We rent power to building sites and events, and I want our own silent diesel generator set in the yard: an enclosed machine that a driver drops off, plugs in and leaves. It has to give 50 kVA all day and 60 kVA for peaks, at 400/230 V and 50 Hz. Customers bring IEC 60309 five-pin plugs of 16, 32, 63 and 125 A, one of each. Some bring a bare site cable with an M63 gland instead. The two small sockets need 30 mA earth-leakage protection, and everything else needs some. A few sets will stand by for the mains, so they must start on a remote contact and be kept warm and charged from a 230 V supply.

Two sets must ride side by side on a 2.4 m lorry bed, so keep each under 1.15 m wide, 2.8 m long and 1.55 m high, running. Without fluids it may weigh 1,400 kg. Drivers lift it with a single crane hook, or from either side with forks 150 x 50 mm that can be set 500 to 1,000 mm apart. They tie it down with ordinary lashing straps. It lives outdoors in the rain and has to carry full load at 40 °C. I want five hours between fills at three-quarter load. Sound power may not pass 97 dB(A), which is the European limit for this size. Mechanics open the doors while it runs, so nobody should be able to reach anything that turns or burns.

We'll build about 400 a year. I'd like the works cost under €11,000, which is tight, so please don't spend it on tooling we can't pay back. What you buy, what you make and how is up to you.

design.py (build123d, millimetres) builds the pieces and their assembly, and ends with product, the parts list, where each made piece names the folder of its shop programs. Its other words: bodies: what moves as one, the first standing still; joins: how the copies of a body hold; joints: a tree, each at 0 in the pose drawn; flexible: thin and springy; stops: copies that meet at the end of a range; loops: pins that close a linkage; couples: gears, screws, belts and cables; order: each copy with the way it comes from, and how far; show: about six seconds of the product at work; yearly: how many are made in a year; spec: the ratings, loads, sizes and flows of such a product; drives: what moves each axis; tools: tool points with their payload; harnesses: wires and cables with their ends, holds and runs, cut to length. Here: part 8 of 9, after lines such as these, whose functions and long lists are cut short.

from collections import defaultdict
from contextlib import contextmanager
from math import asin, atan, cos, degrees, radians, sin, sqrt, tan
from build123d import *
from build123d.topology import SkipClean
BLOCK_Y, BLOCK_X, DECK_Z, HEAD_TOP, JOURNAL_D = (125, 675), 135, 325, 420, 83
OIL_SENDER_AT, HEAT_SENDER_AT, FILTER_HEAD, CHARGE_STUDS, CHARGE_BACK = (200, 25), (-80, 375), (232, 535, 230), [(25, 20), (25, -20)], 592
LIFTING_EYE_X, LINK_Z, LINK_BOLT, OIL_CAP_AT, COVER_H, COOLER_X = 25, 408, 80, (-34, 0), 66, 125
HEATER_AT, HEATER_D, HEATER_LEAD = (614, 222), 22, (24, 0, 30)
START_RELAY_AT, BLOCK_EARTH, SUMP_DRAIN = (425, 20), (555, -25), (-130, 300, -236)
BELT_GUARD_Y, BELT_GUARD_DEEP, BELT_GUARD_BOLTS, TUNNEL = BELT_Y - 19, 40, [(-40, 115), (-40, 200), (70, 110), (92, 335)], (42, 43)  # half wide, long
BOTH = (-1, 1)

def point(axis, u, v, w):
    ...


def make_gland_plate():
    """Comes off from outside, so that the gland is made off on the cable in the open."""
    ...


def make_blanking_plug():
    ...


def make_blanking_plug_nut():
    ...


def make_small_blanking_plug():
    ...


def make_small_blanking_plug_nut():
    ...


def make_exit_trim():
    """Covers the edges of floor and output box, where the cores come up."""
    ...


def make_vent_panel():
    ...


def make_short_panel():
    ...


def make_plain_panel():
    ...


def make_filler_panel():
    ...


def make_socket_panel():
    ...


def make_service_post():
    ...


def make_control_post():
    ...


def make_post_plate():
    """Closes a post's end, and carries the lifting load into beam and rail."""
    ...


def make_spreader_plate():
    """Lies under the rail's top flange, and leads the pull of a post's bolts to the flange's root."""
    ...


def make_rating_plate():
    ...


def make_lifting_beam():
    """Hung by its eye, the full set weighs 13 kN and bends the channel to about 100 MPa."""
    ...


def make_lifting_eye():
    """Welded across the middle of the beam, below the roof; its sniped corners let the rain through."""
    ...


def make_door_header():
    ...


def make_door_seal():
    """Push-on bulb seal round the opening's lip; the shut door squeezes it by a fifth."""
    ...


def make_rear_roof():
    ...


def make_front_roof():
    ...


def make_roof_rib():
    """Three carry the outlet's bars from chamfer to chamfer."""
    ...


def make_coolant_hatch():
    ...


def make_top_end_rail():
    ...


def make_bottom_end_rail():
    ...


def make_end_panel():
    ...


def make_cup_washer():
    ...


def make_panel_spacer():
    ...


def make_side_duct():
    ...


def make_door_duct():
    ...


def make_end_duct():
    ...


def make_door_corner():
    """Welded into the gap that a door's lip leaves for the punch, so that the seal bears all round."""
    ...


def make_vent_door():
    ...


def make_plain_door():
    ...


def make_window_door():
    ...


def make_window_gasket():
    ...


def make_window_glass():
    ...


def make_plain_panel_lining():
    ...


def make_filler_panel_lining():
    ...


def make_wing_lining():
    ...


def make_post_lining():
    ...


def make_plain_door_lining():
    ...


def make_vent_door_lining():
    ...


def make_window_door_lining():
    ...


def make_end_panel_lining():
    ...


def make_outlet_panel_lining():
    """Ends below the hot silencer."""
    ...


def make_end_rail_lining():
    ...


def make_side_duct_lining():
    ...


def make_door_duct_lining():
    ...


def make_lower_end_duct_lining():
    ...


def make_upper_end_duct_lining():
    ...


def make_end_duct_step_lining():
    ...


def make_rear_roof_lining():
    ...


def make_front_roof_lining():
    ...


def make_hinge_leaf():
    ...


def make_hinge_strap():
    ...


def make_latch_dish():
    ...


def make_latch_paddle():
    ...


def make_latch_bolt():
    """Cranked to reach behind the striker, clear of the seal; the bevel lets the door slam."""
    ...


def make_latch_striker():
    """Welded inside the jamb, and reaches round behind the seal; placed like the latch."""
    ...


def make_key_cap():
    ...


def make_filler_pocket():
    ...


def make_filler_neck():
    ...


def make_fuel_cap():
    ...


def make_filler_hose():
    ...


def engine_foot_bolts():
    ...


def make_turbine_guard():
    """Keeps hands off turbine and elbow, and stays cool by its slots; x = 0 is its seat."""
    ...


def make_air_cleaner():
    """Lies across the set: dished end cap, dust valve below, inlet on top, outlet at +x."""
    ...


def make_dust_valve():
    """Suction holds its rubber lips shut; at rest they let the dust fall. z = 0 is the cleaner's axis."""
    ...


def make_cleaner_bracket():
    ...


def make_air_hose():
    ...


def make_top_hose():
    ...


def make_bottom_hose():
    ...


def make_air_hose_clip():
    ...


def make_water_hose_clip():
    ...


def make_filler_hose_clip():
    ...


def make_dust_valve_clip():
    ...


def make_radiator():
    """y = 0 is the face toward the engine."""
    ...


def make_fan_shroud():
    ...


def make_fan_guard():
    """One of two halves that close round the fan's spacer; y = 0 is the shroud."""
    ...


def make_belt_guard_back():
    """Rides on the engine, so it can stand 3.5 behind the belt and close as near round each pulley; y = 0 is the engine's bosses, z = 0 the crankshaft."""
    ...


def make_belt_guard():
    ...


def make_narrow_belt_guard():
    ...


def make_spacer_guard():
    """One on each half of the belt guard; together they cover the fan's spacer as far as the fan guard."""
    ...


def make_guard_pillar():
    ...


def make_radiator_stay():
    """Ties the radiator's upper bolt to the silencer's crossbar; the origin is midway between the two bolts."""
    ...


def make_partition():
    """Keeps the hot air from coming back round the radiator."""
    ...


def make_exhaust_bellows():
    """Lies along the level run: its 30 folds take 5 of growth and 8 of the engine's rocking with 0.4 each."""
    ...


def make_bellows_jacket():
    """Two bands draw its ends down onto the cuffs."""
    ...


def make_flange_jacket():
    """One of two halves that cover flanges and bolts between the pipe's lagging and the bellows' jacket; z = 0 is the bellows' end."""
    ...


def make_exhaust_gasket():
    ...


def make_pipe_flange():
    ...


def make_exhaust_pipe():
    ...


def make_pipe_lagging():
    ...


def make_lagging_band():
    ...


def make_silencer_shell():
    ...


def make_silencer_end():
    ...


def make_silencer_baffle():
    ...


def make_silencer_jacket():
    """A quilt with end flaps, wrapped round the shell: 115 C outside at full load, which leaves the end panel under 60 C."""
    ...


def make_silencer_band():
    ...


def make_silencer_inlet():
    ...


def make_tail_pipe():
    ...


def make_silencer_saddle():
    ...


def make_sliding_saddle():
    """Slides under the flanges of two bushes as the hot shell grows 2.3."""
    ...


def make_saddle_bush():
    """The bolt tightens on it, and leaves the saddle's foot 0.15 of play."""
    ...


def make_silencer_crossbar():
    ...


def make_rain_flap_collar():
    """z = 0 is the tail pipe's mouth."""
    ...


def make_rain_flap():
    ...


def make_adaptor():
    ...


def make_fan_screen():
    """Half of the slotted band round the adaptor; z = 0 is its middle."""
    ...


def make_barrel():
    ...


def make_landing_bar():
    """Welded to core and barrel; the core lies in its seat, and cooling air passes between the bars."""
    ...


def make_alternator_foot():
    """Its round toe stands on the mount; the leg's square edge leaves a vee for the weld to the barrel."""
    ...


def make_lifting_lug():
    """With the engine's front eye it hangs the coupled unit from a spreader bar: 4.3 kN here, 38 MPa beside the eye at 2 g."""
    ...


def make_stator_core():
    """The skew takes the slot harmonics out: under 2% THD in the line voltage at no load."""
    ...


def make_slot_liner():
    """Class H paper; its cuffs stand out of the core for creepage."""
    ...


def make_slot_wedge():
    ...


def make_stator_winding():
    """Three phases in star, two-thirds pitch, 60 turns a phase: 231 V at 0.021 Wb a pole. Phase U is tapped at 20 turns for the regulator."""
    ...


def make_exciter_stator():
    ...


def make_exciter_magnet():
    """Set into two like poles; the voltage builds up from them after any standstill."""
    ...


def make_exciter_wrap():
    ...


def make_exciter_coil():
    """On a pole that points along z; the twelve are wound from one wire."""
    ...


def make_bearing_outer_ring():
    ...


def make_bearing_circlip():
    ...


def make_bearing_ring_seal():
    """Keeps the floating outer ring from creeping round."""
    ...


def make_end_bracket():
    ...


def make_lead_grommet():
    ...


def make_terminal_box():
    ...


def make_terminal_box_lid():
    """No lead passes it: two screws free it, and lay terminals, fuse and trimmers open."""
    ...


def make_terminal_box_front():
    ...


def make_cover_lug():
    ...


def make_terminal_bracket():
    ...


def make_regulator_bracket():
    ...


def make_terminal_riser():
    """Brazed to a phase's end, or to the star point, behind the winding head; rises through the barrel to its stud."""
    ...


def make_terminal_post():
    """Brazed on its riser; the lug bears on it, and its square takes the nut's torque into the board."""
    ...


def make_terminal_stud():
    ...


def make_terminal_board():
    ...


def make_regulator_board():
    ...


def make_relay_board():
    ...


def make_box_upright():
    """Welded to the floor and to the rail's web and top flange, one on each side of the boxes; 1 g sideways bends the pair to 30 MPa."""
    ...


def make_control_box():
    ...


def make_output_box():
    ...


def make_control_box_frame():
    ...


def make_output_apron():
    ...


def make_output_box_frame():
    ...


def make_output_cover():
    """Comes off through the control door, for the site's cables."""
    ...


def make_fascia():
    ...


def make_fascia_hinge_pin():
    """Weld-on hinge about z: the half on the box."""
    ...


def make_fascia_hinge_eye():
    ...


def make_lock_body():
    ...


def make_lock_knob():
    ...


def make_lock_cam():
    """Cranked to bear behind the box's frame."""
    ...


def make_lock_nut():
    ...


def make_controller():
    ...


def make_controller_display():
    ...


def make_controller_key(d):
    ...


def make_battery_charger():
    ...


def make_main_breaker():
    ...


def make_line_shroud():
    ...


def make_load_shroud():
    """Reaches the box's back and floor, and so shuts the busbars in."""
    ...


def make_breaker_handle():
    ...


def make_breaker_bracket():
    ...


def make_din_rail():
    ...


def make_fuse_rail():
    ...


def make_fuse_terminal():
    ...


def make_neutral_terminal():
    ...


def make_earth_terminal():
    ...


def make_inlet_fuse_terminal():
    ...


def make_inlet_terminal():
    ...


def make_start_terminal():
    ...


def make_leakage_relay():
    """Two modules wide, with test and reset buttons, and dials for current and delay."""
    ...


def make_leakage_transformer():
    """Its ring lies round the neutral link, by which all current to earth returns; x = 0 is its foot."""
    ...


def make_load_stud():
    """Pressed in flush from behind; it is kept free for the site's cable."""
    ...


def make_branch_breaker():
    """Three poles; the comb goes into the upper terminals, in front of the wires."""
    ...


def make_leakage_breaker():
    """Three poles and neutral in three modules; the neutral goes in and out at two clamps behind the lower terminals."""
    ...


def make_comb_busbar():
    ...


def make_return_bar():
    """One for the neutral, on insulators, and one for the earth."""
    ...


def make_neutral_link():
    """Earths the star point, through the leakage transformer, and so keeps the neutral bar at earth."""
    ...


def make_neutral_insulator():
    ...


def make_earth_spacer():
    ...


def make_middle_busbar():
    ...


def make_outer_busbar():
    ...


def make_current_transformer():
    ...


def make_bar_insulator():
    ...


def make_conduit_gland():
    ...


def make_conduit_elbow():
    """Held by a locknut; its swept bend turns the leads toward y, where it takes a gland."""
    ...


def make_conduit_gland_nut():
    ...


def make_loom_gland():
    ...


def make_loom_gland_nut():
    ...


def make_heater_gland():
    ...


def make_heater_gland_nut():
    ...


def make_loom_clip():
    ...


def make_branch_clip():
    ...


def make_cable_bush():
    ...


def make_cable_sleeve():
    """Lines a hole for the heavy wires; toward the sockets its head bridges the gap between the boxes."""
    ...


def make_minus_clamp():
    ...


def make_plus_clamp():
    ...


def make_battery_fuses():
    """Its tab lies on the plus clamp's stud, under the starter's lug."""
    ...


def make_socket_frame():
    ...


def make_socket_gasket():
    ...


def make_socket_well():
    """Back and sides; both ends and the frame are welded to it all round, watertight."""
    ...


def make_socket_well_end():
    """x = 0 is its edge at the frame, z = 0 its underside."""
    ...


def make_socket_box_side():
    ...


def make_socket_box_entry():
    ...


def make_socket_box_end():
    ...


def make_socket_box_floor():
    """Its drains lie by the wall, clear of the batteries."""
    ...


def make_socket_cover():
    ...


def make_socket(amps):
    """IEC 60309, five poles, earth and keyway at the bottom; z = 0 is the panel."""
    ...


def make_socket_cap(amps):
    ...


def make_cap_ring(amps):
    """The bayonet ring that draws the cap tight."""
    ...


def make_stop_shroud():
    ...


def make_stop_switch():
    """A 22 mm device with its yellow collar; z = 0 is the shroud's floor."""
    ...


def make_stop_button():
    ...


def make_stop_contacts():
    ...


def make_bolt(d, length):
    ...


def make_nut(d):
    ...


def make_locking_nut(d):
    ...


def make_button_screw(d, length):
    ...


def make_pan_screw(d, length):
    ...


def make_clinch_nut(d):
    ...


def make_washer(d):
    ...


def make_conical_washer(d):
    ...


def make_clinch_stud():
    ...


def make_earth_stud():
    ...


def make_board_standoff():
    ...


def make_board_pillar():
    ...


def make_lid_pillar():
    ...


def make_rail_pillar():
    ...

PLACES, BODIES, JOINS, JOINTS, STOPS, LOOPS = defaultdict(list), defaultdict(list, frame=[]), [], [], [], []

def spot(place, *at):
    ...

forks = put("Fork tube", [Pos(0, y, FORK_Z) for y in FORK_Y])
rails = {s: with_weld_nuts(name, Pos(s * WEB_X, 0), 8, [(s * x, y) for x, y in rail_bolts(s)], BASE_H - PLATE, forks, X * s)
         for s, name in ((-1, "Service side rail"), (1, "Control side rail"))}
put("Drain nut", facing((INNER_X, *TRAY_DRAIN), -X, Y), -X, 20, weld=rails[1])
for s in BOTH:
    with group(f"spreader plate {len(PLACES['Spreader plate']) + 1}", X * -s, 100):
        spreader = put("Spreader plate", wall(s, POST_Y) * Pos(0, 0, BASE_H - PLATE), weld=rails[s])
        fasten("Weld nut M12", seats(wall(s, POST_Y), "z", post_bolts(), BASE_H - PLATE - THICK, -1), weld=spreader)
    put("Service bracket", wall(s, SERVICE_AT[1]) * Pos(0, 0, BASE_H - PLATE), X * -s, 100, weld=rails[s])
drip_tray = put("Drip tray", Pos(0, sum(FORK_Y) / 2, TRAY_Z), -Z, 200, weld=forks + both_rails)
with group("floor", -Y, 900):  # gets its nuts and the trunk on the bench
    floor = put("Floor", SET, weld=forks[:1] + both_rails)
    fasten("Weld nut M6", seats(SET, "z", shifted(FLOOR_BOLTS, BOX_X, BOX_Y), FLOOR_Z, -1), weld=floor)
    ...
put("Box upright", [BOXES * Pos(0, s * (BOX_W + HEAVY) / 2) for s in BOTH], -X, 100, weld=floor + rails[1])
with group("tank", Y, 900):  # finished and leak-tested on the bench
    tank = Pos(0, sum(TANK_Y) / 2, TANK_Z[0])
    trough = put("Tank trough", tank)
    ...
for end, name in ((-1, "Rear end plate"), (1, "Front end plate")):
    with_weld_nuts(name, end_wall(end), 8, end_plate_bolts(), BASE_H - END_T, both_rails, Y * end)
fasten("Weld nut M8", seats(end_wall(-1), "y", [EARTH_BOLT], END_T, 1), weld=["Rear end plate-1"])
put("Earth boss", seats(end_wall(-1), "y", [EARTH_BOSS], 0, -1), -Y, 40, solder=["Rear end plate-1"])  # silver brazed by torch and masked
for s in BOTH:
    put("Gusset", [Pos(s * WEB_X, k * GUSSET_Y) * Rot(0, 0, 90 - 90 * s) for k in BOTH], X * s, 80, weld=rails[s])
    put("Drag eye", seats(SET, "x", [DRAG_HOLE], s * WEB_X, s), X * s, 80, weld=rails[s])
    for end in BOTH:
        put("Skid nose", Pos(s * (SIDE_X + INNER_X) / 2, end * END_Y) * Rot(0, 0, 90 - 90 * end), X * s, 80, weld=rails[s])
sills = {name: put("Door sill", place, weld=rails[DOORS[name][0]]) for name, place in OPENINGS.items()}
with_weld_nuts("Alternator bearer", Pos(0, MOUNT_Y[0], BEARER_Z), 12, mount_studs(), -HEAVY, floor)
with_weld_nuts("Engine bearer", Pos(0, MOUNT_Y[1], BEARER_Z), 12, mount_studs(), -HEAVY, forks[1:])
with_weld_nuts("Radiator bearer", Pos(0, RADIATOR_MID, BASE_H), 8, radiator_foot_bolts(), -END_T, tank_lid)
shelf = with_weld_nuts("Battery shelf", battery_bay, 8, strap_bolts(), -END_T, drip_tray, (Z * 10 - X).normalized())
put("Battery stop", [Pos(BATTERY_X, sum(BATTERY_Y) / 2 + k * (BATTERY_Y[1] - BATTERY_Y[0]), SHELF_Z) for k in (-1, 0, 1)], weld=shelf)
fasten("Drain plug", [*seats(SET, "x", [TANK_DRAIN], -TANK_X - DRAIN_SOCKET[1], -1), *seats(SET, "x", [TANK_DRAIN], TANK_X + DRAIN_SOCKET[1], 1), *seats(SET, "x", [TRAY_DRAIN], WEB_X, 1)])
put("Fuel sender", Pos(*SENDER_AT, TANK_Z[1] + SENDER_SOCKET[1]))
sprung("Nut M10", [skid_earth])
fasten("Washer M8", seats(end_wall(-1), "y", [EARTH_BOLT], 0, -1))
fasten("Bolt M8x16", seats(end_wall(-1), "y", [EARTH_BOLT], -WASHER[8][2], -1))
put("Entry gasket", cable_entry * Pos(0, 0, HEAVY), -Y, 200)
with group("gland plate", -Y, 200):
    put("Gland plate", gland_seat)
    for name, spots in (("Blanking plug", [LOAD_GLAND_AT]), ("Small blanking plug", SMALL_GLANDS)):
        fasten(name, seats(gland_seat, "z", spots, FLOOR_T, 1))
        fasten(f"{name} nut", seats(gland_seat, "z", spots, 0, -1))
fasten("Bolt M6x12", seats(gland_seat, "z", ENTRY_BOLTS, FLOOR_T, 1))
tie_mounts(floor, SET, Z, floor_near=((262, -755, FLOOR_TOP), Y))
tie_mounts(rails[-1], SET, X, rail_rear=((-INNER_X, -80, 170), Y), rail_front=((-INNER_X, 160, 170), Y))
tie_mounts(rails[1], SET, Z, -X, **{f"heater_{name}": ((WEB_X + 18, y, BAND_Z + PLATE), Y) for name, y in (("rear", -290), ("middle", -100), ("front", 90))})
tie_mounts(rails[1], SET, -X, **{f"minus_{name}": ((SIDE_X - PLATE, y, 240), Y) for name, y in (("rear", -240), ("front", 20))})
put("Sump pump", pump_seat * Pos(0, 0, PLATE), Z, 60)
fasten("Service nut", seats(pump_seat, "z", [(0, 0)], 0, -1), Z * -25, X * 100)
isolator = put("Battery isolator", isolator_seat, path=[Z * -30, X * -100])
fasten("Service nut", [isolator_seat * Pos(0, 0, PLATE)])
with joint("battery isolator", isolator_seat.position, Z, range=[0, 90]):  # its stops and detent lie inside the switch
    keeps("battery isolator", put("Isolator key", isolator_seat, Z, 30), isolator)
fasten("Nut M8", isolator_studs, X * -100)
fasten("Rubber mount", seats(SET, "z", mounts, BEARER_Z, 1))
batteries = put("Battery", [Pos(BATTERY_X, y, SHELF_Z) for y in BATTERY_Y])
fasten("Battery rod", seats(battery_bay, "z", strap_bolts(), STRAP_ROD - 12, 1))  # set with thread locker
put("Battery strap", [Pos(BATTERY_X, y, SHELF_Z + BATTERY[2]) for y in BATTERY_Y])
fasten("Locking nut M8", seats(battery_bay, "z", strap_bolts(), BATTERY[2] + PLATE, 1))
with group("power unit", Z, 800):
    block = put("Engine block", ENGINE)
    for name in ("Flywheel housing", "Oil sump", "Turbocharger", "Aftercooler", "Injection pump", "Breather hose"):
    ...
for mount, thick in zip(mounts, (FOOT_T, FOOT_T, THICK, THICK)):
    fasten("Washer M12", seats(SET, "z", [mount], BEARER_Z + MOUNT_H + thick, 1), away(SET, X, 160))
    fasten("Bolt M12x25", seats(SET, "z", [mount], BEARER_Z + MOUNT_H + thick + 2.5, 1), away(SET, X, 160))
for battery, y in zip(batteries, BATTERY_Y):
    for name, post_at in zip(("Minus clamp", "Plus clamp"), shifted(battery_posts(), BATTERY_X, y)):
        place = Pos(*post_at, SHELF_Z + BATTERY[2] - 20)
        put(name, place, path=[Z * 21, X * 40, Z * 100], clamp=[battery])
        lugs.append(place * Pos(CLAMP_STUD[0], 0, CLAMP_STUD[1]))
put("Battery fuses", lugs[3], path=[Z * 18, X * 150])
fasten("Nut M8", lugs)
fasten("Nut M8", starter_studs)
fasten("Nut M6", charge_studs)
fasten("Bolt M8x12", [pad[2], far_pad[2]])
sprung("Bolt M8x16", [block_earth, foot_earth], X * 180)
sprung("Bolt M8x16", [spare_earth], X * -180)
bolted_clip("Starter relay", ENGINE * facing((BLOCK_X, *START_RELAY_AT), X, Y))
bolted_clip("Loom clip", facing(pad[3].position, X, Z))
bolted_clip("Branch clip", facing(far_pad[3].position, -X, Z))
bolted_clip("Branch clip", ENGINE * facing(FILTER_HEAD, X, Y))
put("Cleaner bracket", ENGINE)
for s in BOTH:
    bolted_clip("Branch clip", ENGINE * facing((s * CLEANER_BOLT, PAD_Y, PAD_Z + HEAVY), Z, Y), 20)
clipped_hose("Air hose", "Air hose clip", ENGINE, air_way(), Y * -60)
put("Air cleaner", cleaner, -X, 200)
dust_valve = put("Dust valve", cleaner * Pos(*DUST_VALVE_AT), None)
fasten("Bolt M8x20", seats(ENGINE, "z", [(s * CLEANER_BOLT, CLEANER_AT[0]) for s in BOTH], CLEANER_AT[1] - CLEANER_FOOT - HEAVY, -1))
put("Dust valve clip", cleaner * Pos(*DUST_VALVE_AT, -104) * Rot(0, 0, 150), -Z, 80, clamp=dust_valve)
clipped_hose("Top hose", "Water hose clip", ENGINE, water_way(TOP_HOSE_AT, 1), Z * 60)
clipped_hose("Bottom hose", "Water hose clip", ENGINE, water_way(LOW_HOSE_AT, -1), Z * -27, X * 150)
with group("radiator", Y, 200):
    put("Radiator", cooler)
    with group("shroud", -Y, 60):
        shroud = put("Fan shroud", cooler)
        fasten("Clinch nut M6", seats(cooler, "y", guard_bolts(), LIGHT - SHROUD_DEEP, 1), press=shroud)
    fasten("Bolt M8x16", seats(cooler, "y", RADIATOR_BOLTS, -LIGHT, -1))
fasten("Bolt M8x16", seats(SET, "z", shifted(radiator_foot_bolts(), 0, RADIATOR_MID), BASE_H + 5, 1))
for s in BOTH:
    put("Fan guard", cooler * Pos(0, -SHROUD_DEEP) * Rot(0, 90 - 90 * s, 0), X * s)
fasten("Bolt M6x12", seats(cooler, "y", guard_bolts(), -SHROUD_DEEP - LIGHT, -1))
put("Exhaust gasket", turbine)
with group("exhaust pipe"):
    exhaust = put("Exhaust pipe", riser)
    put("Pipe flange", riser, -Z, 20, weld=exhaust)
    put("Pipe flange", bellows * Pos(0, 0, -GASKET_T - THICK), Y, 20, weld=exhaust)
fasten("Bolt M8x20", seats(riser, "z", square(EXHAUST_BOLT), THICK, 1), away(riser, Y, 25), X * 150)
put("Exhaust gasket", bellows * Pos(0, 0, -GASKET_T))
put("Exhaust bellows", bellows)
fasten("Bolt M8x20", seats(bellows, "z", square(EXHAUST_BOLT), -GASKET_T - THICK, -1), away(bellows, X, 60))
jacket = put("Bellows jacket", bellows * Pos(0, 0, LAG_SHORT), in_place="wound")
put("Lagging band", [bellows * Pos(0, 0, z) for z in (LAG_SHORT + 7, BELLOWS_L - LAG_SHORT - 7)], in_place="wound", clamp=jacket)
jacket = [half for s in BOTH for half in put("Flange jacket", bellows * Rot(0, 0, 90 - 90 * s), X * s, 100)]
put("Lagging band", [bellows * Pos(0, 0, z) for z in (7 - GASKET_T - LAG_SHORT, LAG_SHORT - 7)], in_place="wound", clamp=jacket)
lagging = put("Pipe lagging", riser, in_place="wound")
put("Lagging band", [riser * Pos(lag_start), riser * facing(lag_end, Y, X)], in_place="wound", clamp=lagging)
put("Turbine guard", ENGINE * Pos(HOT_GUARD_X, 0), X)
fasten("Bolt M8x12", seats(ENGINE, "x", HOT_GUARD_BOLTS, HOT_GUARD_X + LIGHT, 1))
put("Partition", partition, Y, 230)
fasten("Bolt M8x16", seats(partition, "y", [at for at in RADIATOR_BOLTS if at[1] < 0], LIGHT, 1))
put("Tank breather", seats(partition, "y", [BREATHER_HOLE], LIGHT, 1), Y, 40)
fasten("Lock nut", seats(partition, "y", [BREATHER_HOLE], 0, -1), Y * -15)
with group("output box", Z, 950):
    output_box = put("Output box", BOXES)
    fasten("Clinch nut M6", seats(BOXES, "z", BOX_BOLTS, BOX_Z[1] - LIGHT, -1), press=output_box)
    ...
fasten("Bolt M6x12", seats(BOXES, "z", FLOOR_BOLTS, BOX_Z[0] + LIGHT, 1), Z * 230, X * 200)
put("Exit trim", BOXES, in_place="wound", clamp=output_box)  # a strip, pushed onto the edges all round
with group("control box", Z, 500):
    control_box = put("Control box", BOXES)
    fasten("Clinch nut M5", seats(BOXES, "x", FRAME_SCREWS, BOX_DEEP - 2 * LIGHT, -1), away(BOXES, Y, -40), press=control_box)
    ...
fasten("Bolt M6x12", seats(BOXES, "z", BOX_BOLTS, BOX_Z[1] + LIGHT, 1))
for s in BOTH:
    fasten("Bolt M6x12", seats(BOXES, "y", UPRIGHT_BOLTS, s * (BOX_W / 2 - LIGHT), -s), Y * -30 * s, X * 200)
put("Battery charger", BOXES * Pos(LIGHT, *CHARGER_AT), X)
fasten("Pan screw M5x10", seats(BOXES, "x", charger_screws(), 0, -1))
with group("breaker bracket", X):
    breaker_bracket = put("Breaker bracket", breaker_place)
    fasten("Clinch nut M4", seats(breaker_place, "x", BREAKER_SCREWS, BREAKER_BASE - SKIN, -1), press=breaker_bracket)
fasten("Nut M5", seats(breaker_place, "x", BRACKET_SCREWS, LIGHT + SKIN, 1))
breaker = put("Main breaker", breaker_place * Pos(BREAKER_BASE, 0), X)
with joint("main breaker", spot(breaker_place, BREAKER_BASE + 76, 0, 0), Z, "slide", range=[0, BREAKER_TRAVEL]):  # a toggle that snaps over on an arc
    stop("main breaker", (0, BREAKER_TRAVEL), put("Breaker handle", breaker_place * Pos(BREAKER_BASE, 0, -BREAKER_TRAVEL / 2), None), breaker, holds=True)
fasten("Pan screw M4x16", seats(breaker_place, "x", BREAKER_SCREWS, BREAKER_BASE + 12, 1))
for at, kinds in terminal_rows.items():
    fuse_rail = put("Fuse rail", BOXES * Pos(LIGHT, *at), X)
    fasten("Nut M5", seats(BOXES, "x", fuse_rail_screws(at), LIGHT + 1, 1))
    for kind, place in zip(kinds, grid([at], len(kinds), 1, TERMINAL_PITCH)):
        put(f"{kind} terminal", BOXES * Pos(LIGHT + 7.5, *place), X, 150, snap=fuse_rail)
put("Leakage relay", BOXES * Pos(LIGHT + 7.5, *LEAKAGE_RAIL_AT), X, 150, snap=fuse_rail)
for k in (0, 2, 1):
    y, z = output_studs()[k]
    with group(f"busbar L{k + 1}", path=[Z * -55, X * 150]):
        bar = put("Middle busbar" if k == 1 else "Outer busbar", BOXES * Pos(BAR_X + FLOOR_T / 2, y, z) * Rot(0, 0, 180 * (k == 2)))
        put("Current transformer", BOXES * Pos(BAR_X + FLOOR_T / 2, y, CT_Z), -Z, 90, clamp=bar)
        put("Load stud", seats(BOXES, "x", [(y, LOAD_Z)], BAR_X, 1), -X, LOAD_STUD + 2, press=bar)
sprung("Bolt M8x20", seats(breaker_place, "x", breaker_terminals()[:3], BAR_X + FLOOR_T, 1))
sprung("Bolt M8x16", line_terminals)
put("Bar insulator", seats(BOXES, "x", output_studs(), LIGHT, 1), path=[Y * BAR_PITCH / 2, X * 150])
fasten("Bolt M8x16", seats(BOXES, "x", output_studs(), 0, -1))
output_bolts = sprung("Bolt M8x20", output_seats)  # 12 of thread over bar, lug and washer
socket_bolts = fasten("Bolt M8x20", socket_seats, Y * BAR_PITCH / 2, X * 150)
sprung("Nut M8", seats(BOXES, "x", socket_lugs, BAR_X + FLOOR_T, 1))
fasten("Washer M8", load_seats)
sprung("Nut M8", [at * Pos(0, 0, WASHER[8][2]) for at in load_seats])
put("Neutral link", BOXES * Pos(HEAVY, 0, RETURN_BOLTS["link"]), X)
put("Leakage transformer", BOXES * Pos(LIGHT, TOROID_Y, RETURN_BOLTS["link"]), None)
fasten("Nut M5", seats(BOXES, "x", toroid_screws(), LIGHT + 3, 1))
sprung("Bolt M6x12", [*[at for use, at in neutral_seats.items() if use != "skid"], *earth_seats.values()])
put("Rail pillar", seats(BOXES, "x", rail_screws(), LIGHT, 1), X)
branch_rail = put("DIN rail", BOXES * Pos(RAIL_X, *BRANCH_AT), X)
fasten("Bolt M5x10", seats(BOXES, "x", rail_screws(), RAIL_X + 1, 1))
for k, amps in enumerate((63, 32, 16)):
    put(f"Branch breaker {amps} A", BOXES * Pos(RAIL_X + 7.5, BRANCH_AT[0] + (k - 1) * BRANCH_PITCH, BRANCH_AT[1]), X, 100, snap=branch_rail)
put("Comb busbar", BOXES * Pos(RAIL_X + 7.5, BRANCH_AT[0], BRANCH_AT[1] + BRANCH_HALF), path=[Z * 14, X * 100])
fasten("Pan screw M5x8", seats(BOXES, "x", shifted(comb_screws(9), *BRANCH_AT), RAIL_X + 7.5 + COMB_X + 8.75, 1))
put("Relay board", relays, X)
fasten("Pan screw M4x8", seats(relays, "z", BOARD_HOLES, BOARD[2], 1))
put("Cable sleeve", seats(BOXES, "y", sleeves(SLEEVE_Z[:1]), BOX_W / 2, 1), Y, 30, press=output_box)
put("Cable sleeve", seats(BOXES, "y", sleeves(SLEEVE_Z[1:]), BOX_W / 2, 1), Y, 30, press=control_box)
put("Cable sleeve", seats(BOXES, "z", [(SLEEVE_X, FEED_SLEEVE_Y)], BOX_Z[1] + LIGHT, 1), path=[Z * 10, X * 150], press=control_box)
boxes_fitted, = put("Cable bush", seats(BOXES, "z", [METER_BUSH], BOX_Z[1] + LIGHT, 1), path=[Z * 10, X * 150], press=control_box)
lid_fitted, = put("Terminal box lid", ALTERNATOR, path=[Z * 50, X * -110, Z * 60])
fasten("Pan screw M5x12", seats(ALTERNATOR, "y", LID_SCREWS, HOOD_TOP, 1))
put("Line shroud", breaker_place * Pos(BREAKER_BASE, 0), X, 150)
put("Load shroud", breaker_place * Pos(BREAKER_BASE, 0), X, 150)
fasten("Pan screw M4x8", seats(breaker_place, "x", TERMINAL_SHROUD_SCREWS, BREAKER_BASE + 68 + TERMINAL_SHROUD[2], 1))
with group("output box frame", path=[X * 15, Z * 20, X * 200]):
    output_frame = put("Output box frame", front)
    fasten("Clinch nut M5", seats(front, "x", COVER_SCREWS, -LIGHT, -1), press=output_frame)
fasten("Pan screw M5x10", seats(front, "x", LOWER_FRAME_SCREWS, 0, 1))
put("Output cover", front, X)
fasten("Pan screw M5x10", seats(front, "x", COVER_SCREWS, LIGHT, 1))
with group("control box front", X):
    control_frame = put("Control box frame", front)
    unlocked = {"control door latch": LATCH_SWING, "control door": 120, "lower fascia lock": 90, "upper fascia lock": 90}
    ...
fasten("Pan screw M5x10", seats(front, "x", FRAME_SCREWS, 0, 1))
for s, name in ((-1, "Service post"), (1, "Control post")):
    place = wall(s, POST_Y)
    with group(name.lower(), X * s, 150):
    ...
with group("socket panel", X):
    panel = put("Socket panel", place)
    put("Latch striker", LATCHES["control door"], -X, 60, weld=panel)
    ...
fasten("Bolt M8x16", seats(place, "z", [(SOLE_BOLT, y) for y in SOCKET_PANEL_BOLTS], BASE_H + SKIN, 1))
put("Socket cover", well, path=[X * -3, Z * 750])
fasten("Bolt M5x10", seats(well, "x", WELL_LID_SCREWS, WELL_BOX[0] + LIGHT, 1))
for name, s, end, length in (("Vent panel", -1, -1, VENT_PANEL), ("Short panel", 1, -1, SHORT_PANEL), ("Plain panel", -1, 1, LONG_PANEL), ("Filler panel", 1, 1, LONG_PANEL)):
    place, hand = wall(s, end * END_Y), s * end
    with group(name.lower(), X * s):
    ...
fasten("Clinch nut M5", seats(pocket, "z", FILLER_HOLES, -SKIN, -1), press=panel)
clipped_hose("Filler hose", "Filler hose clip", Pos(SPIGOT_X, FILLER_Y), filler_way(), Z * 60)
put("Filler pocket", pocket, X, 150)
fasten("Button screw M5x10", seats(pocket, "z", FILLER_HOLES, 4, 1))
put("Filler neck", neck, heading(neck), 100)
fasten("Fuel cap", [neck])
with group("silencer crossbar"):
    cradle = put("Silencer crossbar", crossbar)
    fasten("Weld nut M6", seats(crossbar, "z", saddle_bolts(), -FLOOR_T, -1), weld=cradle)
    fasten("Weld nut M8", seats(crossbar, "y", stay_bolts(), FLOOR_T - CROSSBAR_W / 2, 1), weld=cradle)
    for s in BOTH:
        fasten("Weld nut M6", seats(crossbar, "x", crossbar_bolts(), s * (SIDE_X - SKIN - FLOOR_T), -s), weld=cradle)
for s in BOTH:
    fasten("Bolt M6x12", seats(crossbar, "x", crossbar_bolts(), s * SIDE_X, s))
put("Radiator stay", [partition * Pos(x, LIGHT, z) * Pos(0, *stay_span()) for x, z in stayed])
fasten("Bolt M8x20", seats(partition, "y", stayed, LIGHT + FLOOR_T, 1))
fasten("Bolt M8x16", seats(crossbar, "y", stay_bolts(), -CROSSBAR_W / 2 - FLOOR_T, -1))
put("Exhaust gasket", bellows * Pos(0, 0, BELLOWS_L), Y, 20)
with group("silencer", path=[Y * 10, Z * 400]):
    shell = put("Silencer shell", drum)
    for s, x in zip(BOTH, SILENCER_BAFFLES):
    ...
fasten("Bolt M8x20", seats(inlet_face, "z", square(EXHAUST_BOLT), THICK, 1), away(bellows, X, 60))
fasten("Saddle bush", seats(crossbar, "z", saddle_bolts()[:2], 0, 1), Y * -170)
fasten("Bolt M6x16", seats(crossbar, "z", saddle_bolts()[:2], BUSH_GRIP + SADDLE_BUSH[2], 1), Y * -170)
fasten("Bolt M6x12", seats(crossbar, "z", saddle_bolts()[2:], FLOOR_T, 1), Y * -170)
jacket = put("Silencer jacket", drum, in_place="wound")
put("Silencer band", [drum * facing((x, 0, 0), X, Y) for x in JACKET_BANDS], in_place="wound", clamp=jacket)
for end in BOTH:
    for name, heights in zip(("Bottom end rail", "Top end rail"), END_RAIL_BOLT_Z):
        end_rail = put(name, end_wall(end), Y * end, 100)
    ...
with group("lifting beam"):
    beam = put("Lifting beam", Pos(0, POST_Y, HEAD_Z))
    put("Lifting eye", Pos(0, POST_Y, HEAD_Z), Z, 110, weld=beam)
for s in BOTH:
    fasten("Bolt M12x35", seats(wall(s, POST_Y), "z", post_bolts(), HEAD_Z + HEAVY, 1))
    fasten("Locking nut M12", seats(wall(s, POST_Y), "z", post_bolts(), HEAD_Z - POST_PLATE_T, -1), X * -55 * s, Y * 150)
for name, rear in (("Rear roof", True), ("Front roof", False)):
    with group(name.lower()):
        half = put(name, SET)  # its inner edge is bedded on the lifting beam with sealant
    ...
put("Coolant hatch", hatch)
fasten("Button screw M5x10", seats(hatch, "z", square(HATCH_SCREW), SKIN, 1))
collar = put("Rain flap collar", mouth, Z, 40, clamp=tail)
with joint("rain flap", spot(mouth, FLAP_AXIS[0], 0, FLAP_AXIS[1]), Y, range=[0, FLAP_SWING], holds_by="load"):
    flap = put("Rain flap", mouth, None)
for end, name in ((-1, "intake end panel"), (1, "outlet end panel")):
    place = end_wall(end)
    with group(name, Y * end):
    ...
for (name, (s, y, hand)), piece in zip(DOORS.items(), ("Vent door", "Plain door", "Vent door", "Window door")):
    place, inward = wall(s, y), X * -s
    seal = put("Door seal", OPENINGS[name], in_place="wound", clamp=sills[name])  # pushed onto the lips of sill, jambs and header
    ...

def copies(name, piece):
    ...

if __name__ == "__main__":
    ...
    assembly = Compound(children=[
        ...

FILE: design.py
        *copies("Bearing outer ring", make_bearing_outer_ring()),  # Bearing outer ring
        *copies("Bearing circlip", make_bearing_circlip()),  # Bearing circlip
        *copies("Stator core", make_stator_core()),  # Stator core
        *copies("Landing bar", make_landing_bar()),  # Landing bar
        *copies("Barrel", make_barrel()),  # Barrel
        *copies("Alternator foot", make_alternator_foot()),  # Alternator foot
        *copies("Lifting lug", make_lifting_lug()),  # Lifting lug
        *copies("Cover lug", make_cover_lug()),  # Cover lug
        *copies("Terminal bracket", make_terminal_bracket()),  # Terminal bracket
        *copies("Regulator bracket", make_regulator_bracket()),  # Regulator bracket
        *copies("Slot liner", make_slot_liner()),  # Slot liner
        *copies("Stator winding", make_stator_winding()),  # Stator winding
        *copies("Slot wedge", make_slot_wedge()),  # Slot wedge
        *copies("Terminal riser", make_terminal_riser()),  # Terminal riser
        *copies("Terminal post", make_terminal_post()),  # Terminal post
        *copies("Terminal stud", make_terminal_stud()),  # Terminal stud
        *copies("Adaptor", make_adaptor()),  # Adaptor
        *copies("Bolt M8x35", make_bolt(8, 35)),  # Bolt M8x35
        *copies("Bolt M10x30", make_bolt(10, 30)),  # Bolt M10x30
        *copies("End bracket", make_end_bracket()),  # End bracket
        *copies("Bearing ring seal", make_bearing_ring_seal()),  # Bearing ring seal
        *copies("Exciter stator", make_exciter_stator()),  # Exciter stator
        *copies("Exciter magnet", make_exciter_magnet()),  # Exciter magnet
        *copies("Exciter wrap", make_exciter_wrap()),  # Exciter wrap
        *copies("Exciter coil", make_exciter_coil()),  # Exciter coil
        *copies("Lead grommet", make_lead_grommet()),  # Lead grommet
        *copies("Fan screen", make_fan_screen()),  # Fan screen
        *copies("Terminal board", make_terminal_board()),  # Terminal board
        *copies("Washer M8", make_washer(8)),  # Washer M8
        *copies("Conical washer M6", make_conical_washer(6)),  # Conical washer M6
        *copies("Conical washer M8", make_conical_washer(8)),  # Conical washer M8
        *copies("Conical washer M10", make_conical_washer(10)),  # Conical washer M10
        *copies("Lid pillar", make_lid_pillar()),  # Lid pillar
        *copies("Board pillar", make_board_pillar()),  # Board pillar
        *copies("Regulator board", make_regulator_board()),  # Regulator board
        *copies("Pan screw M4x8", make_pan_screw(4, 8)),  # Pan screw M4x8
        *copies("Terminal box", make_terminal_box()),  # Terminal box
        *copies("Conduit elbow", make_conduit_elbow()),  # Conduit elbow
        *copies("Pan screw M6x12", make_pan_screw(6, 12)),  # Pan screw M6x12
        *copies("Terminal box front", make_terminal_box_front()),  # Terminal box front
        *copies("Washer M12", make_washer(12)),  # Washer M12
        *copies("Bolt M12x25", make_bolt(12, 25)),  # Bolt M12x25
        *copies("Minus clamp", make_minus_clamp()),  # Minus clamp
        *copies("Plus clamp", make_plus_clamp()),  # Plus clamp
        *copies("Battery fuses", make_battery_fuses()),  # Battery fuses
        *copies("Nut M6", make_nut(6)),  # Nut M6
        *copies("Bolt M8x12", make_bolt(8, 12)),  # Bolt M8x12
        *copies("Loom clip", make_loom_clip()),  # Loom clip
        *copies("Branch clip", make_branch_clip()),  # Branch clip
        *copies("Cleaner bracket", make_cleaner_bracket()),  # Cleaner bracket
        *copies("Air hose", make_air_hose()),  # Air hose
        *copies("Air hose clip", make_air_hose_clip()),  # Air hose clip
        *copies("Air cleaner", make_air_cleaner()),  # Air cleaner
        *copies("Dust valve", make_dust_valve()),  # Dust valve
        *copies("Dust valve clip", make_dust_valve_clip()),  # Dust valve clip
        *copies("Top hose", make_top_hose()),  # Top hose
        *copies("Water hose clip", make_water_hose_clip()),  # Water hose clip
        *copies("Bottom hose", make_bottom_hose()),  # Bottom hose
        *copies("Radiator", make_radiator()),  # Radiator
        *copies("Fan shroud", make_fan_shroud()),  # Fan shroud
        *copies("Clinch nut M6", make_clinch_nut(6)),  # Clinch nut M6
        *copies("Fan guard", make_fan_guard()),  # Fan guard
        *copies("Belt guard", make_belt_guard()),  # Belt guard
        *copies("Narrow belt guard", make_narrow_belt_guard()),  # Narrow belt guard
        *copies("Belt guard back", make_belt_guard_back()),  # Belt guard back
        *copies("Spacer guard", make_spacer_guard()),  # Spacer guard
        *copies("Guard pillar", make_guard_pillar()),  # Guard pillar
        *copies("Radiator stay", make_radiator_stay()),  # Radiator stay
        *copies("Bolt M6x12", make_bolt(6, 12)),  # Bolt M6x12
        *copies("Bolt M6x16", make_bolt(6, 16)),  # Bolt M6x16
        *copies("Exhaust bellows", make_exhaust_bellows()),  # Exhaust bellows
        *copies("Bellows jacket", make_bellows_jacket()),  # Bellows jacket
        *copies("Flange jacket", make_flange_jacket()),  # Flange jacket
        *copies("Exhaust gasket", make_exhaust_gasket()),  # Exhaust gasket
        *copies("Exhaust pipe", make_exhaust_pipe()),  # Exhaust pipe
        *copies("Pipe flange", make_pipe_flange()),  # Pipe flange
        *copies("Pipe lagging", make_pipe_lagging()),  # Pipe lagging
        *copies("Lagging band", make_lagging_band()),  # Lagging band
        *copies("Turbine guard", make_turbine_guard()),  # Turbine guard
        *copies("Partition", make_partition()),  # Partition
        *copies("Output box", make_output_box()),  # Output box
        *copies("Box upright", make_box_upright()),  # Box upright
        *copies("Clinch nut M5", make_clinch_nut(5)),  # Clinch nut M5
        *copies("Cable bush", make_cable_bush()),  # Cable bush
        *copies("Output apron", make_output_apron()),  # Output apron
        *copies("Heater gland", make_heater_gland()),  # Heater gland
        *copies("Heater gland nut", make_heater_gland_nut()),  # Heater gland nut
        *copies("Gland plate", make_gland_plate()),  # Gland plate
        *copies("Blanking plug", make_blanking_plug()),  # Blanking plug
        *copies("Blanking plug nut", make_blanking_plug_nut()),  # Blanking plug nut
        *copies("Small blanking plug", make_small_blanking_plug()),  # Small blanking plug
        *copies("Small blanking plug nut", make_small_blanking_plug_nut()),  # Small blanking plug nut
        *copies("Exit trim", make_exit_trim()),  # Exit trim
        *copies("Control box", make_control_box()),  # Control box
        *copies("Board standoff", make_board_standoff()),  # Board standoff
        *copies("Clinch stud", make_clinch_stud()),  # Clinch stud
        *copies("Earth stud", make_earth_stud()),  # Earth stud
        *copies("Conduit gland", make_conduit_gland()),  # Conduit gland
        *copies("Conduit gland nut", make_conduit_gland_nut()),  # Conduit gland nut
        *copies("Loom gland", make_loom_gland()),  # Loom gland
        *copies("Loom gland nut", make_loom_gland_nut()),  # Loom gland nut
        *copies("Neutral insulator", make_neutral_insulator()),  # Neutral insulator
        *copies("Earth spacer", make_earth_spacer()),  # Earth spacer
        *copies("Return bar", make_return_bar()),  # Return bar
        *copies("Bolt M5x16", make_bolt(5, 16)),  # Bolt M5x16
        *copies("Nut M5", make_nut(5)),  # Nut M5
        *copies("Battery charger", make_battery_charger()),  # Battery charger
        *copies("Breaker bracket", make_breaker_bracket()),  # Breaker bracket
        *copies("Main breaker", make_main_breaker()),  # Main breaker
        *copies("Line shroud", make_line_shroud()),  # Line shroud
        *copies("Load shroud", make_load_shroud()),  # Load shroud
        *copies("Load stud", make_load_stud()),  # Load stud
        *copies("Leakage relay", make_leakage_relay()),  # Leakage relay
        *copies("Leakage transformer", make_leakage_transformer()),  # Leakage transformer
        *copies("Inlet fuse terminal", make_inlet_fuse_terminal()),  # Inlet fuse terminal
        *copies("Inlet neutral terminal", make_inlet_terminal()),  # Inlet neutral terminal
        *copies("Inlet earth terminal", make_inlet_terminal()),  # Inlet earth terminal
        *copies("Start terminal", make_start_terminal()),  # Start terminal
        *copies("Breaker handle", make_breaker_handle()),  # Breaker handle
        *copies("Pan screw M4x16", make_pan_screw(4, 16)),  # Pan screw M4x16
        *copies("Outer busbar", make_outer_busbar()),  # Outer busbar
        *copies("Current transformer", make_current_transformer()),  # Current transformer
        *copies("Middle busbar", make_middle_busbar()),  # Middle busbar
        *copies("Bar insulator", make_bar_insulator()),  # Bar insulator
        *copies("Rail pillar", make_rail_pillar()),  # Rail pillar
        *copies("DIN rail", make_din_rail()),  # DIN rail
        *copies("Bolt M5x10", make_bolt(5, 10)),  # Bolt M5x10
        *copies("Branch breaker 63 A", make_branch_breaker()),  # Branch breaker 63 A
        *copies("Branch breaker 32 A", make_leakage_breaker()),  # Branch breaker 32 A
        *copies("Branch breaker 16 A", make_leakage_breaker()),  # Branch breaker 16 A
        *copies("Comb busbar", make_comb_busbar()),  # Comb busbar
        *copies("Pan screw M5x8", make_pan_screw(5, 8)),  # Pan screw M5x8
        *copies("Fuse rail", make_fuse_rail()),  # Fuse rail
        *copies("Fuse terminal", make_fuse_terminal()),  # Fuse terminal
        *copies("Neutral terminal", make_neutral_terminal()),  # Neutral terminal
        *copies("Earth terminal", make_earth_terminal()),  # Earth terminal
        *copies("Neutral link", make_neutral_link()),  # Neutral link
        *copies("Relay board", make_relay_board()),  # Relay board
        *copies("Cable sleeve", make_cable_sleeve()),  # Cable sleeve
        *copies("Terminal box lid", make_terminal_box_lid()),  # Terminal box lid
        *copies("Pan screw M5x12", make_pan_screw(5, 12)),  # Pan screw M5x12
        *copies("Output cover", make_output_cover()),  # Output cover
        *copies("Output box frame", make_output_box_frame()),  # Output box frame
        *copies("Control box frame", make_control_box_frame()),  # Control box frame
        *copies("Fascia", make_fascia()),  # Fascia
        *copies("Fascia hinge eye", make_fascia_hinge_eye()),  # Fascia hinge eye
        *copies("Fascia hinge pin", make_fascia_hinge_pin()),  # Fascia hinge pin
        *copies("Controller", make_controller()),  # Controller
        *copies("Controller display", make_controller_display()),  # Controller display
        *copies("Controller key", make_controller_key(18)),  # Controller key
        *copies("Controller stop key", make_controller_key(18)),  # Controller stop key
        *copies("Controller small key", make_controller_key(12)),  # Controller small key
        *copies("Button screw M4x8", make_button_screw(4, 8)),  # Button screw M4x8
        *copies("Lock body", make_lock_body()),  # Lock body
        *copies("Lock knob", make_lock_knob()),  # Lock knob
        *copies("Lock nut", make_lock_nut()),  # Lock nut
        *copies("Lock cam", make_lock_cam()),  # Lock cam
        *copies("Service post", make_service_post()),  # Service post
        *copies("Post plate", make_post_plate()),  # Post plate
        *copies("Spreader plate", make_spreader_plate()),  # Spreader plate
        *copies("Post lining", make_post_lining()),  # Post lining
        *copies("Bolt M12x40", make_bolt(12, 40)),  # Bolt M12x40
        *copies("Locking nut M12", make_locking_nut(12)),  # Locking nut M12
        *copies("Control post", make_control_post()),  # Control post
        *copies("Rating plate", make_rating_plate()),  # Rating plate
        *copies("Clinch nut M4", make_clinch_nut(4)),  # Clinch nut M4
        *copies("Stop shroud", make_stop_shroud()),  # Stop shroud
        *copies("Button screw M4x10", make_button_screw(4, 10)),  # Button screw M4x10
        *copies("Stop switch", make_stop_switch()),  # Stop switch
        *copies("Stop button", make_stop_button()),  # Stop button
        *copies("Stop contacts", make_stop_contacts()),  # Stop contacts
        *copies("Socket panel", make_socket_panel()),  # Socket panel
        *copies("Socket well", make_socket_well()),  # Socket well
        *copies("Socket well end", make_socket_well_end()),  # Socket well end
        *copies("Socket gasket", make_socket_gasket()),  # Socket gasket
        *copies("Socket frame", make_socket_frame()),  # Socket frame
        *copies("Socket 16 A", make_socket(16)),  # Socket 16 A
        *copies("Socket cap 16 A", make_socket_cap(16)),  # Socket cap 16 A
        *copies("Cap ring 16 A", make_cap_ring(16)),  # Cap ring 16 A
        *copies("Socket 32 A", make_socket(32)),  # Socket 32 A
        *copies("Socket cap 32 A", make_socket_cap(32)),  # Socket cap 32 A
        *copies("Cap ring 32 A", make_cap_ring(32)),  # Cap ring 32 A
        *copies("Socket 63 A", make_socket(63)),  # Socket 63 A
        *copies("Socket cap 63 A", make_socket_cap(63)),  # Socket cap 63 A
        *copies("Cap ring 63 A", make_cap_ring(63)),  # Cap ring 63 A
        *copies("Socket 125 A", make_socket(125)),  # Socket 125 A
        *copies("Socket cap 125 A", make_socket_cap(125)),  # Socket cap 125 A
        *copies("Cap ring 125 A", make_cap_ring(125)),  # Cap ring 125 A
        *copies("Socket box end", make_socket_box_end()),  # Socket box end
        *copies("Socket box floor", make_socket_box_floor()),  # Socket box floor
        *copies("Socket box side", make_socket_box_side()),  # Socket box side
        *copies("Socket box entry", make_socket_box_entry()),  # Socket box entry
        *copies("Button screw M5x10", make_button_screw(5, 10)),  # Button screw M5x10
        *copies("Socket cover", make_socket_cover()),  # Socket cover
        *copies("Vent panel", make_vent_panel()),  # Vent panel
        *copies("Side duct", make_side_duct()),  # Side duct
        *copies("Side duct lining", make_side_duct_lining()),  # Side duct lining
        *copies("Wing lining", make_wing_lining()),  # Wing lining
        *copies("Short panel", make_short_panel()),  # Short panel
        *copies("Plain panel", make_plain_panel()),  # Plain panel
        *copies("Plain panel lining", make_plain_panel_lining()),  # Plain panel lining
        *copies("Filler panel", make_filler_panel()),  # Filler panel
        *copies("Filler panel lining", make_filler_panel_lining()),  # Filler panel lining
        *copies("Filler hose", make_filler_hose()),  # Filler hose
        *copies("Filler hose clip", make_filler_hose_clip()),  # Filler hose clip
        *copies("Filler pocket", make_filler_pocket()),  # Filler pocket
        *copies("Filler neck", make_filler_neck()),  # Filler neck
        *copies("Fuel cap", make_fuel_cap()),  # Fuel cap
        *copies("Silencer crossbar", make_silencer_crossbar()),  # Silencer crossbar
        *copies("Silencer shell", make_silencer_shell()),  # Silencer shell
        *copies("Silencer baffle", make_silencer_baffle()),  # Silencer baffle
        *copies("Silencer end", make_silencer_end()),  # Silencer end
        *copies("Silencer saddle", make_silencer_saddle()),  # Silencer saddle
        *copies("Sliding saddle", make_sliding_saddle()),  # Sliding saddle
        *copies("Saddle bush", make_saddle_bush()),  # Saddle bush
        *copies("Silencer inlet", make_silencer_inlet()),  # Silencer inlet
        *copies("Tail pipe", make_tail_pipe()),  # Tail pipe
        *copies("Silencer jacket", make_silencer_jacket()),  # Silencer jacket
        *copies("Silencer band", make_silencer_band()),  # Silencer band
        *copies("Bottom end rail", make_bottom_end_rail()),  # Bottom end rail
        *copies("End rail lining", make_end_rail_lining()),  # End rail lining
        *copies("Top end rail", make_top_end_rail()),  # Top end rail
        *copies("Lifting beam", make_lifting_beam()),  # Lifting beam
        *copies("Lifting eye", make_lifting_eye()),  # Lifting eye
        *copies("Bolt M12x35", make_bolt(12, 35)),  # Bolt M12x35
        *copies("Rear roof", make_rear_roof()),  # Rear roof
        *copies("Rear roof lining", make_rear_roof_lining()),  # Rear roof lining
        *copies("Door header", make_door_header()),  # Door header
        *copies("Front roof", make_front_roof()),  # Front roof
        *copies("Roof rib", make_roof_rib()),  # Roof rib
        *copies("Front roof lining", make_front_roof_lining()),  # Front roof lining
        *copies("Coolant hatch", make_coolant_hatch()),  # Coolant hatch
        *copies("Rain flap collar", make_rain_flap_collar()),  # Rain flap collar
        *copies("Rain flap", make_rain_flap()),  # Rain flap
        *copies("End panel", make_end_panel()),  # End panel
        *copies("Panel spacer", make_panel_spacer()),  # Panel spacer
        *copies("End duct", make_end_duct()),  # End duct
        *copies("End panel lining", make_end_panel_lining()),  # End panel lining
        *copies("Outlet panel lining", make_outlet_panel_lining()),  # Outlet panel lining
        *copies("Lower end duct lining", make_lower_end_duct_lining()),  # Lower end duct lining
        *copies("End duct step lining", make_end_duct_step_lining()),  # End duct step lining
        *copies("Upper end duct lining", make_upper_end_duct_lining()),  # Upper end duct lining
        *copies("Cup washer", make_cup_washer()),  # Cup washer
        *copies("Button screw M6x40", make_button_screw(6, 40)),  # Button screw M6x40
        *copies("Door seal", make_door_seal()),  # Door seal
        *copies("Vent door", make_vent_door()),  # Vent door
        *copies("Door corner", make_door_corner()),  # Door corner
        *copies("Door duct", make_door_duct()),  # Door duct
        *copies("Door duct lining", make_door_duct_lining()),  # Door duct lining
        *copies("Vent door lining", make_vent_door_lining()),  # Vent door lining
        *copies("Hinge strap", make_hinge_strap()),  # Hinge strap
        *copies("Hinge leaf", make_hinge_leaf()),  # Hinge leaf
        *copies("Latch dish", make_latch_dish()),  # Latch dish
        *copies("Key cap", make_key_cap()),  # Key cap
        *copies("Latch paddle", make_latch_paddle()),  # Latch paddle
        *copies("Latch bolt", make_latch_bolt()),  # Latch bolt
        *copies("Latch striker", make_latch_striker()),  # Latch striker
        *copies("Plain door", make_plain_door()),  # Plain door
        *copies("Plain door lining", make_plain_door_lining()),  # Plain door lining
        *copies("Window door", make_window_door()),  # Window door
        *copies("Window gasket", make_window_gasket()),  # Window gasket
        *copies("Window glass", make_window_glass()),  # Window glass
        *copies("Window door lining", make_window_door_lining()),  # Window door lining
    ])


# ================================================================ Product

CREAM, BLACK, ENGINE_BLACK, STEEL, STAINLESS = "#d3ceb4 paint", "#17191e paint", "#202124 paint", "zinc steel", "stainless steel"
ENGINE_UNIT = "diesel engine 3.9 l, 4 cylinders, turbocharged, 64 kW at 1500 rpm, 24 V starter and charging alternator"
CLEANER_UNIT = "dry air cleaner 7 inch with paper element and dust valve"
CONTROLLER_UNIT = "generator controller 24 V 5 W, 216 x 158"
BREAKER_UNIT = "moulded-case generator breaker 400 V 100 A 10 kA, 3 poles, with 24 V shunt trip and its clearing contact"
LEAKAGE_BREAKER = "residual-current circuit breaker (RCBO) 400 V C{} 30 mA, type A, 3 poles and neutral, 54 wide"
ISOLATOR_UNIT = "battery isolator switch 24 V 250 A, lockable"
COARSE = {4: 0.7, 5: 0.8, 6: 1, 8: 1.25, 10: 1.5, 12: 1.75}


def made(material, finish, *names):
    return {name: {"folder": name.lower().replace(" ", "_"), "material": material, "finish": finish} for name in names}


def bought(what, material, finish, grams, *threads):
    return {"bought": what, "material": material, "finish": finish, "grams": grams, **({"threads": sum(threads, [])} if threads else {})}


def tapped(d, axis, spots, start, end, male=False):
    return [{"male": male, "d": d, "pitch": COARSE.get(d, 1.5), "from": point(axis, *s, start), "to": point(axis, *s, end)} for s in spots]


def stud(d, length, start=0):
    return tapped(d, "z", [(0, 0)], start, start - length, True)


def bore(d, start, end):
    return tapped(d, "z", [(0, 0)], start, end)


def slanted(d, seat, depth):
    return [{"male": False, "d": d, "pitch": 1.5, "from": seat.position, "to": spot(seat, 0, 0, -depth)}]


def standard(name):
    kind, _, size = name.rpartition(" ")
    norm = {"Bolt": "ISO4017", "Nut": "ISO4032", "Locking nut": "ISO7040", "Washer": "ISO7089", "Button screw": "ISO7380", "Pan screw": "ISO7045", "Clinch nut": "CLINCH"}
    return {name: {"bought": f"{norm[kind]} {size}"}} if kind in norm else {}


product = {
    "name": "Silent enclosed diesel generator set, 66 kVA",
    "yearly": 400,
    "pieces": {
        **made("mild steel S235", BLACK, "Control side rail", "Service side rail", "Skid nose", "Gusset", "Drag eye", "Fork tube", "Rear end plate", "Front end plate", "Floor", "Drip tray",
               "Door sill", "Alternator bearer", "Engine bearer", "Radiator bearer", "Battery shelf", "Battery stop", "Tank trough", "Tank side", "Tank baffle", "Tank lid", "Tank spigot",
               "Drain socket", "Sender socket", "Engine foot", "Cleaner bracket", "Battery strap", "Spreader plate", "Service bracket", "Box upright", "Radiator stay",
               "Cable trunk", "Trunk ramp", "Entry frame"),
        **made("steel DC01", BLACK, "Fan shroud", "Fan guard", "Belt guard", "Narrow belt guard", "Belt guard back", "Spacer guard", "Partition"),
        **made("steel DC01", CREAM, "Vent panel", "Short panel", "Plain panel", "Filler panel", "Socket panel", "Service post", "Control post", "Door header", "Rear roof",
               "Front roof", "Coolant hatch", "Top end rail", "Bottom end rail", "End panel", "Side duct", "Door duct", "End duct", "Vent door", "Plain door", "Window door", "Door corner",
               "Socket frame", "Socket well", "Socket well end", "Socket box side", "Socket box entry", "Socket box end", "Socket box floor", "Socket cover",
               "Control box", "Control box frame", "Fascia", "Output box", "Output apron", "Output box frame", "Output cover"),
        **made("mild steel S235", CREAM, "Post plate", "Lifting beam", "Lifting eye", "Silencer crossbar", "Panel spacer", "Roof rib", "Latch striker"),

        **made("foam", "#2b2b2c plastic", *[name for name in PLACES if name.endswith(" lining")]),
        **made("rubber EPDM", "black rubber", "Window gasket", "Entry gasket", "Socket gasket"),
        **made("aluminium 5052-H32", "aluminium", "Rating plate"),
        **made("mild steel S235", "#9a9c9e paint", "Exhaust pipe", "Pipe flange", "Silencer shell", "Silencer end", "Silencer baffle", "Silencer inlet", "Silencer saddle", "Sliding saddle", "Tail pipe"),
        **made("stainless steel 430", STAINLESS, "Turbine guard"),
        **made("cast iron", ENGINE_BLACK, "Adaptor", "End bracket"),
        **made("mild steel S235", ENGINE_BLACK, "Barrel", "Landing bar", "Alternator foot", "Lifting lug", "Cover lug", "Terminal bracket", "Regulator bracket"),
        **made("steel DC01", "#55565a paint", "Fan screen"),
        **made("electrical steel M400-50A", "steel", "Stator core", "Rotor core", "Exciter stator", "Exciter rotor"),
        **made("copper winding", "copper", "Stator winding", "Field coil", "Exciter coil", "Exciter armature"),
        **made("steel C45", "steel", "Rotor shaft", "Drive hub", "Rectifier hub", "Coil support bar"),
        **made("mild steel S235", STEEL, "Disc pressure plate"),
        **made("copper ETP", "copper", "Damper bar", "Damper plate", "Terminal riser", "Terminal post"),
        **made("aramid paper", "#e9e2c8 plastic", "Slot liner"),
        **made("G10 laminate", "#b9c48a plastic", "Slot wedge", "Coil keeper", "Pole wedge"),
        **made("insulation winding", "#e9e2c8 plastic", "Pole wrap", "Exciter wrap"),
        **made("GPO-3 laminate", "#a8281e plastic", "Rectifier carrier", "Terminal board"),
        **made("aluminium 5052-H32", "aluminium", "Rectifier fin"),
        **made("spring steel", "steel", "Drive disc"),
        **made("aluminium A356", ENGINE_BLACK, "Rotor fan"),
        **made("PC-ABS V0", "#29282a plastic", "Terminal box", "Terminal box lid", "Terminal box front"),
        **made("FR4", "green plastic", "Regulator board", "Relay board"),
        **made("galvanised steel DX51D", STEEL, "Breaker bracket", "Gland plate"),
        **made("copper ETP", "copper", "Middle busbar", "Outer busbar", "Return bar", "Neutral link"),
        "Engine block": bought(ENGINE_UNIT, "cast iron", ENGINE_BLACK, 172000, *[tapped(12, "x", engine_foot_bolts(), s * BLOCK_X, s * (BLOCK_X - 26)) for s in BOTH],
                               tapped(8, "x", [FILTER_HEAD[1:]], FILTER_HEAD[0], FILTER_HEAD[0] - 16), tapped(10, "x", [OIL_SENDER_AT], -BLOCK_X, 14 - BLOCK_X),
                               tapped(14, "y", [HEAT_SENDER_AT], BLOCK_Y[0] + 10, BLOCK_Y[0] + 26), tapped(HEATER_D, "x", [HEATER_AT], COOLER_X, COOLER_X - 18),
                               tapped(8, "y", BELT_GUARD_BOLTS, BELT_GUARD_Y, BELT_GUARD_Y - 18), tapped(8, "x", [START_RELAY_AT, BLOCK_EARTH], BLOCK_X, BLOCK_X - 18)),
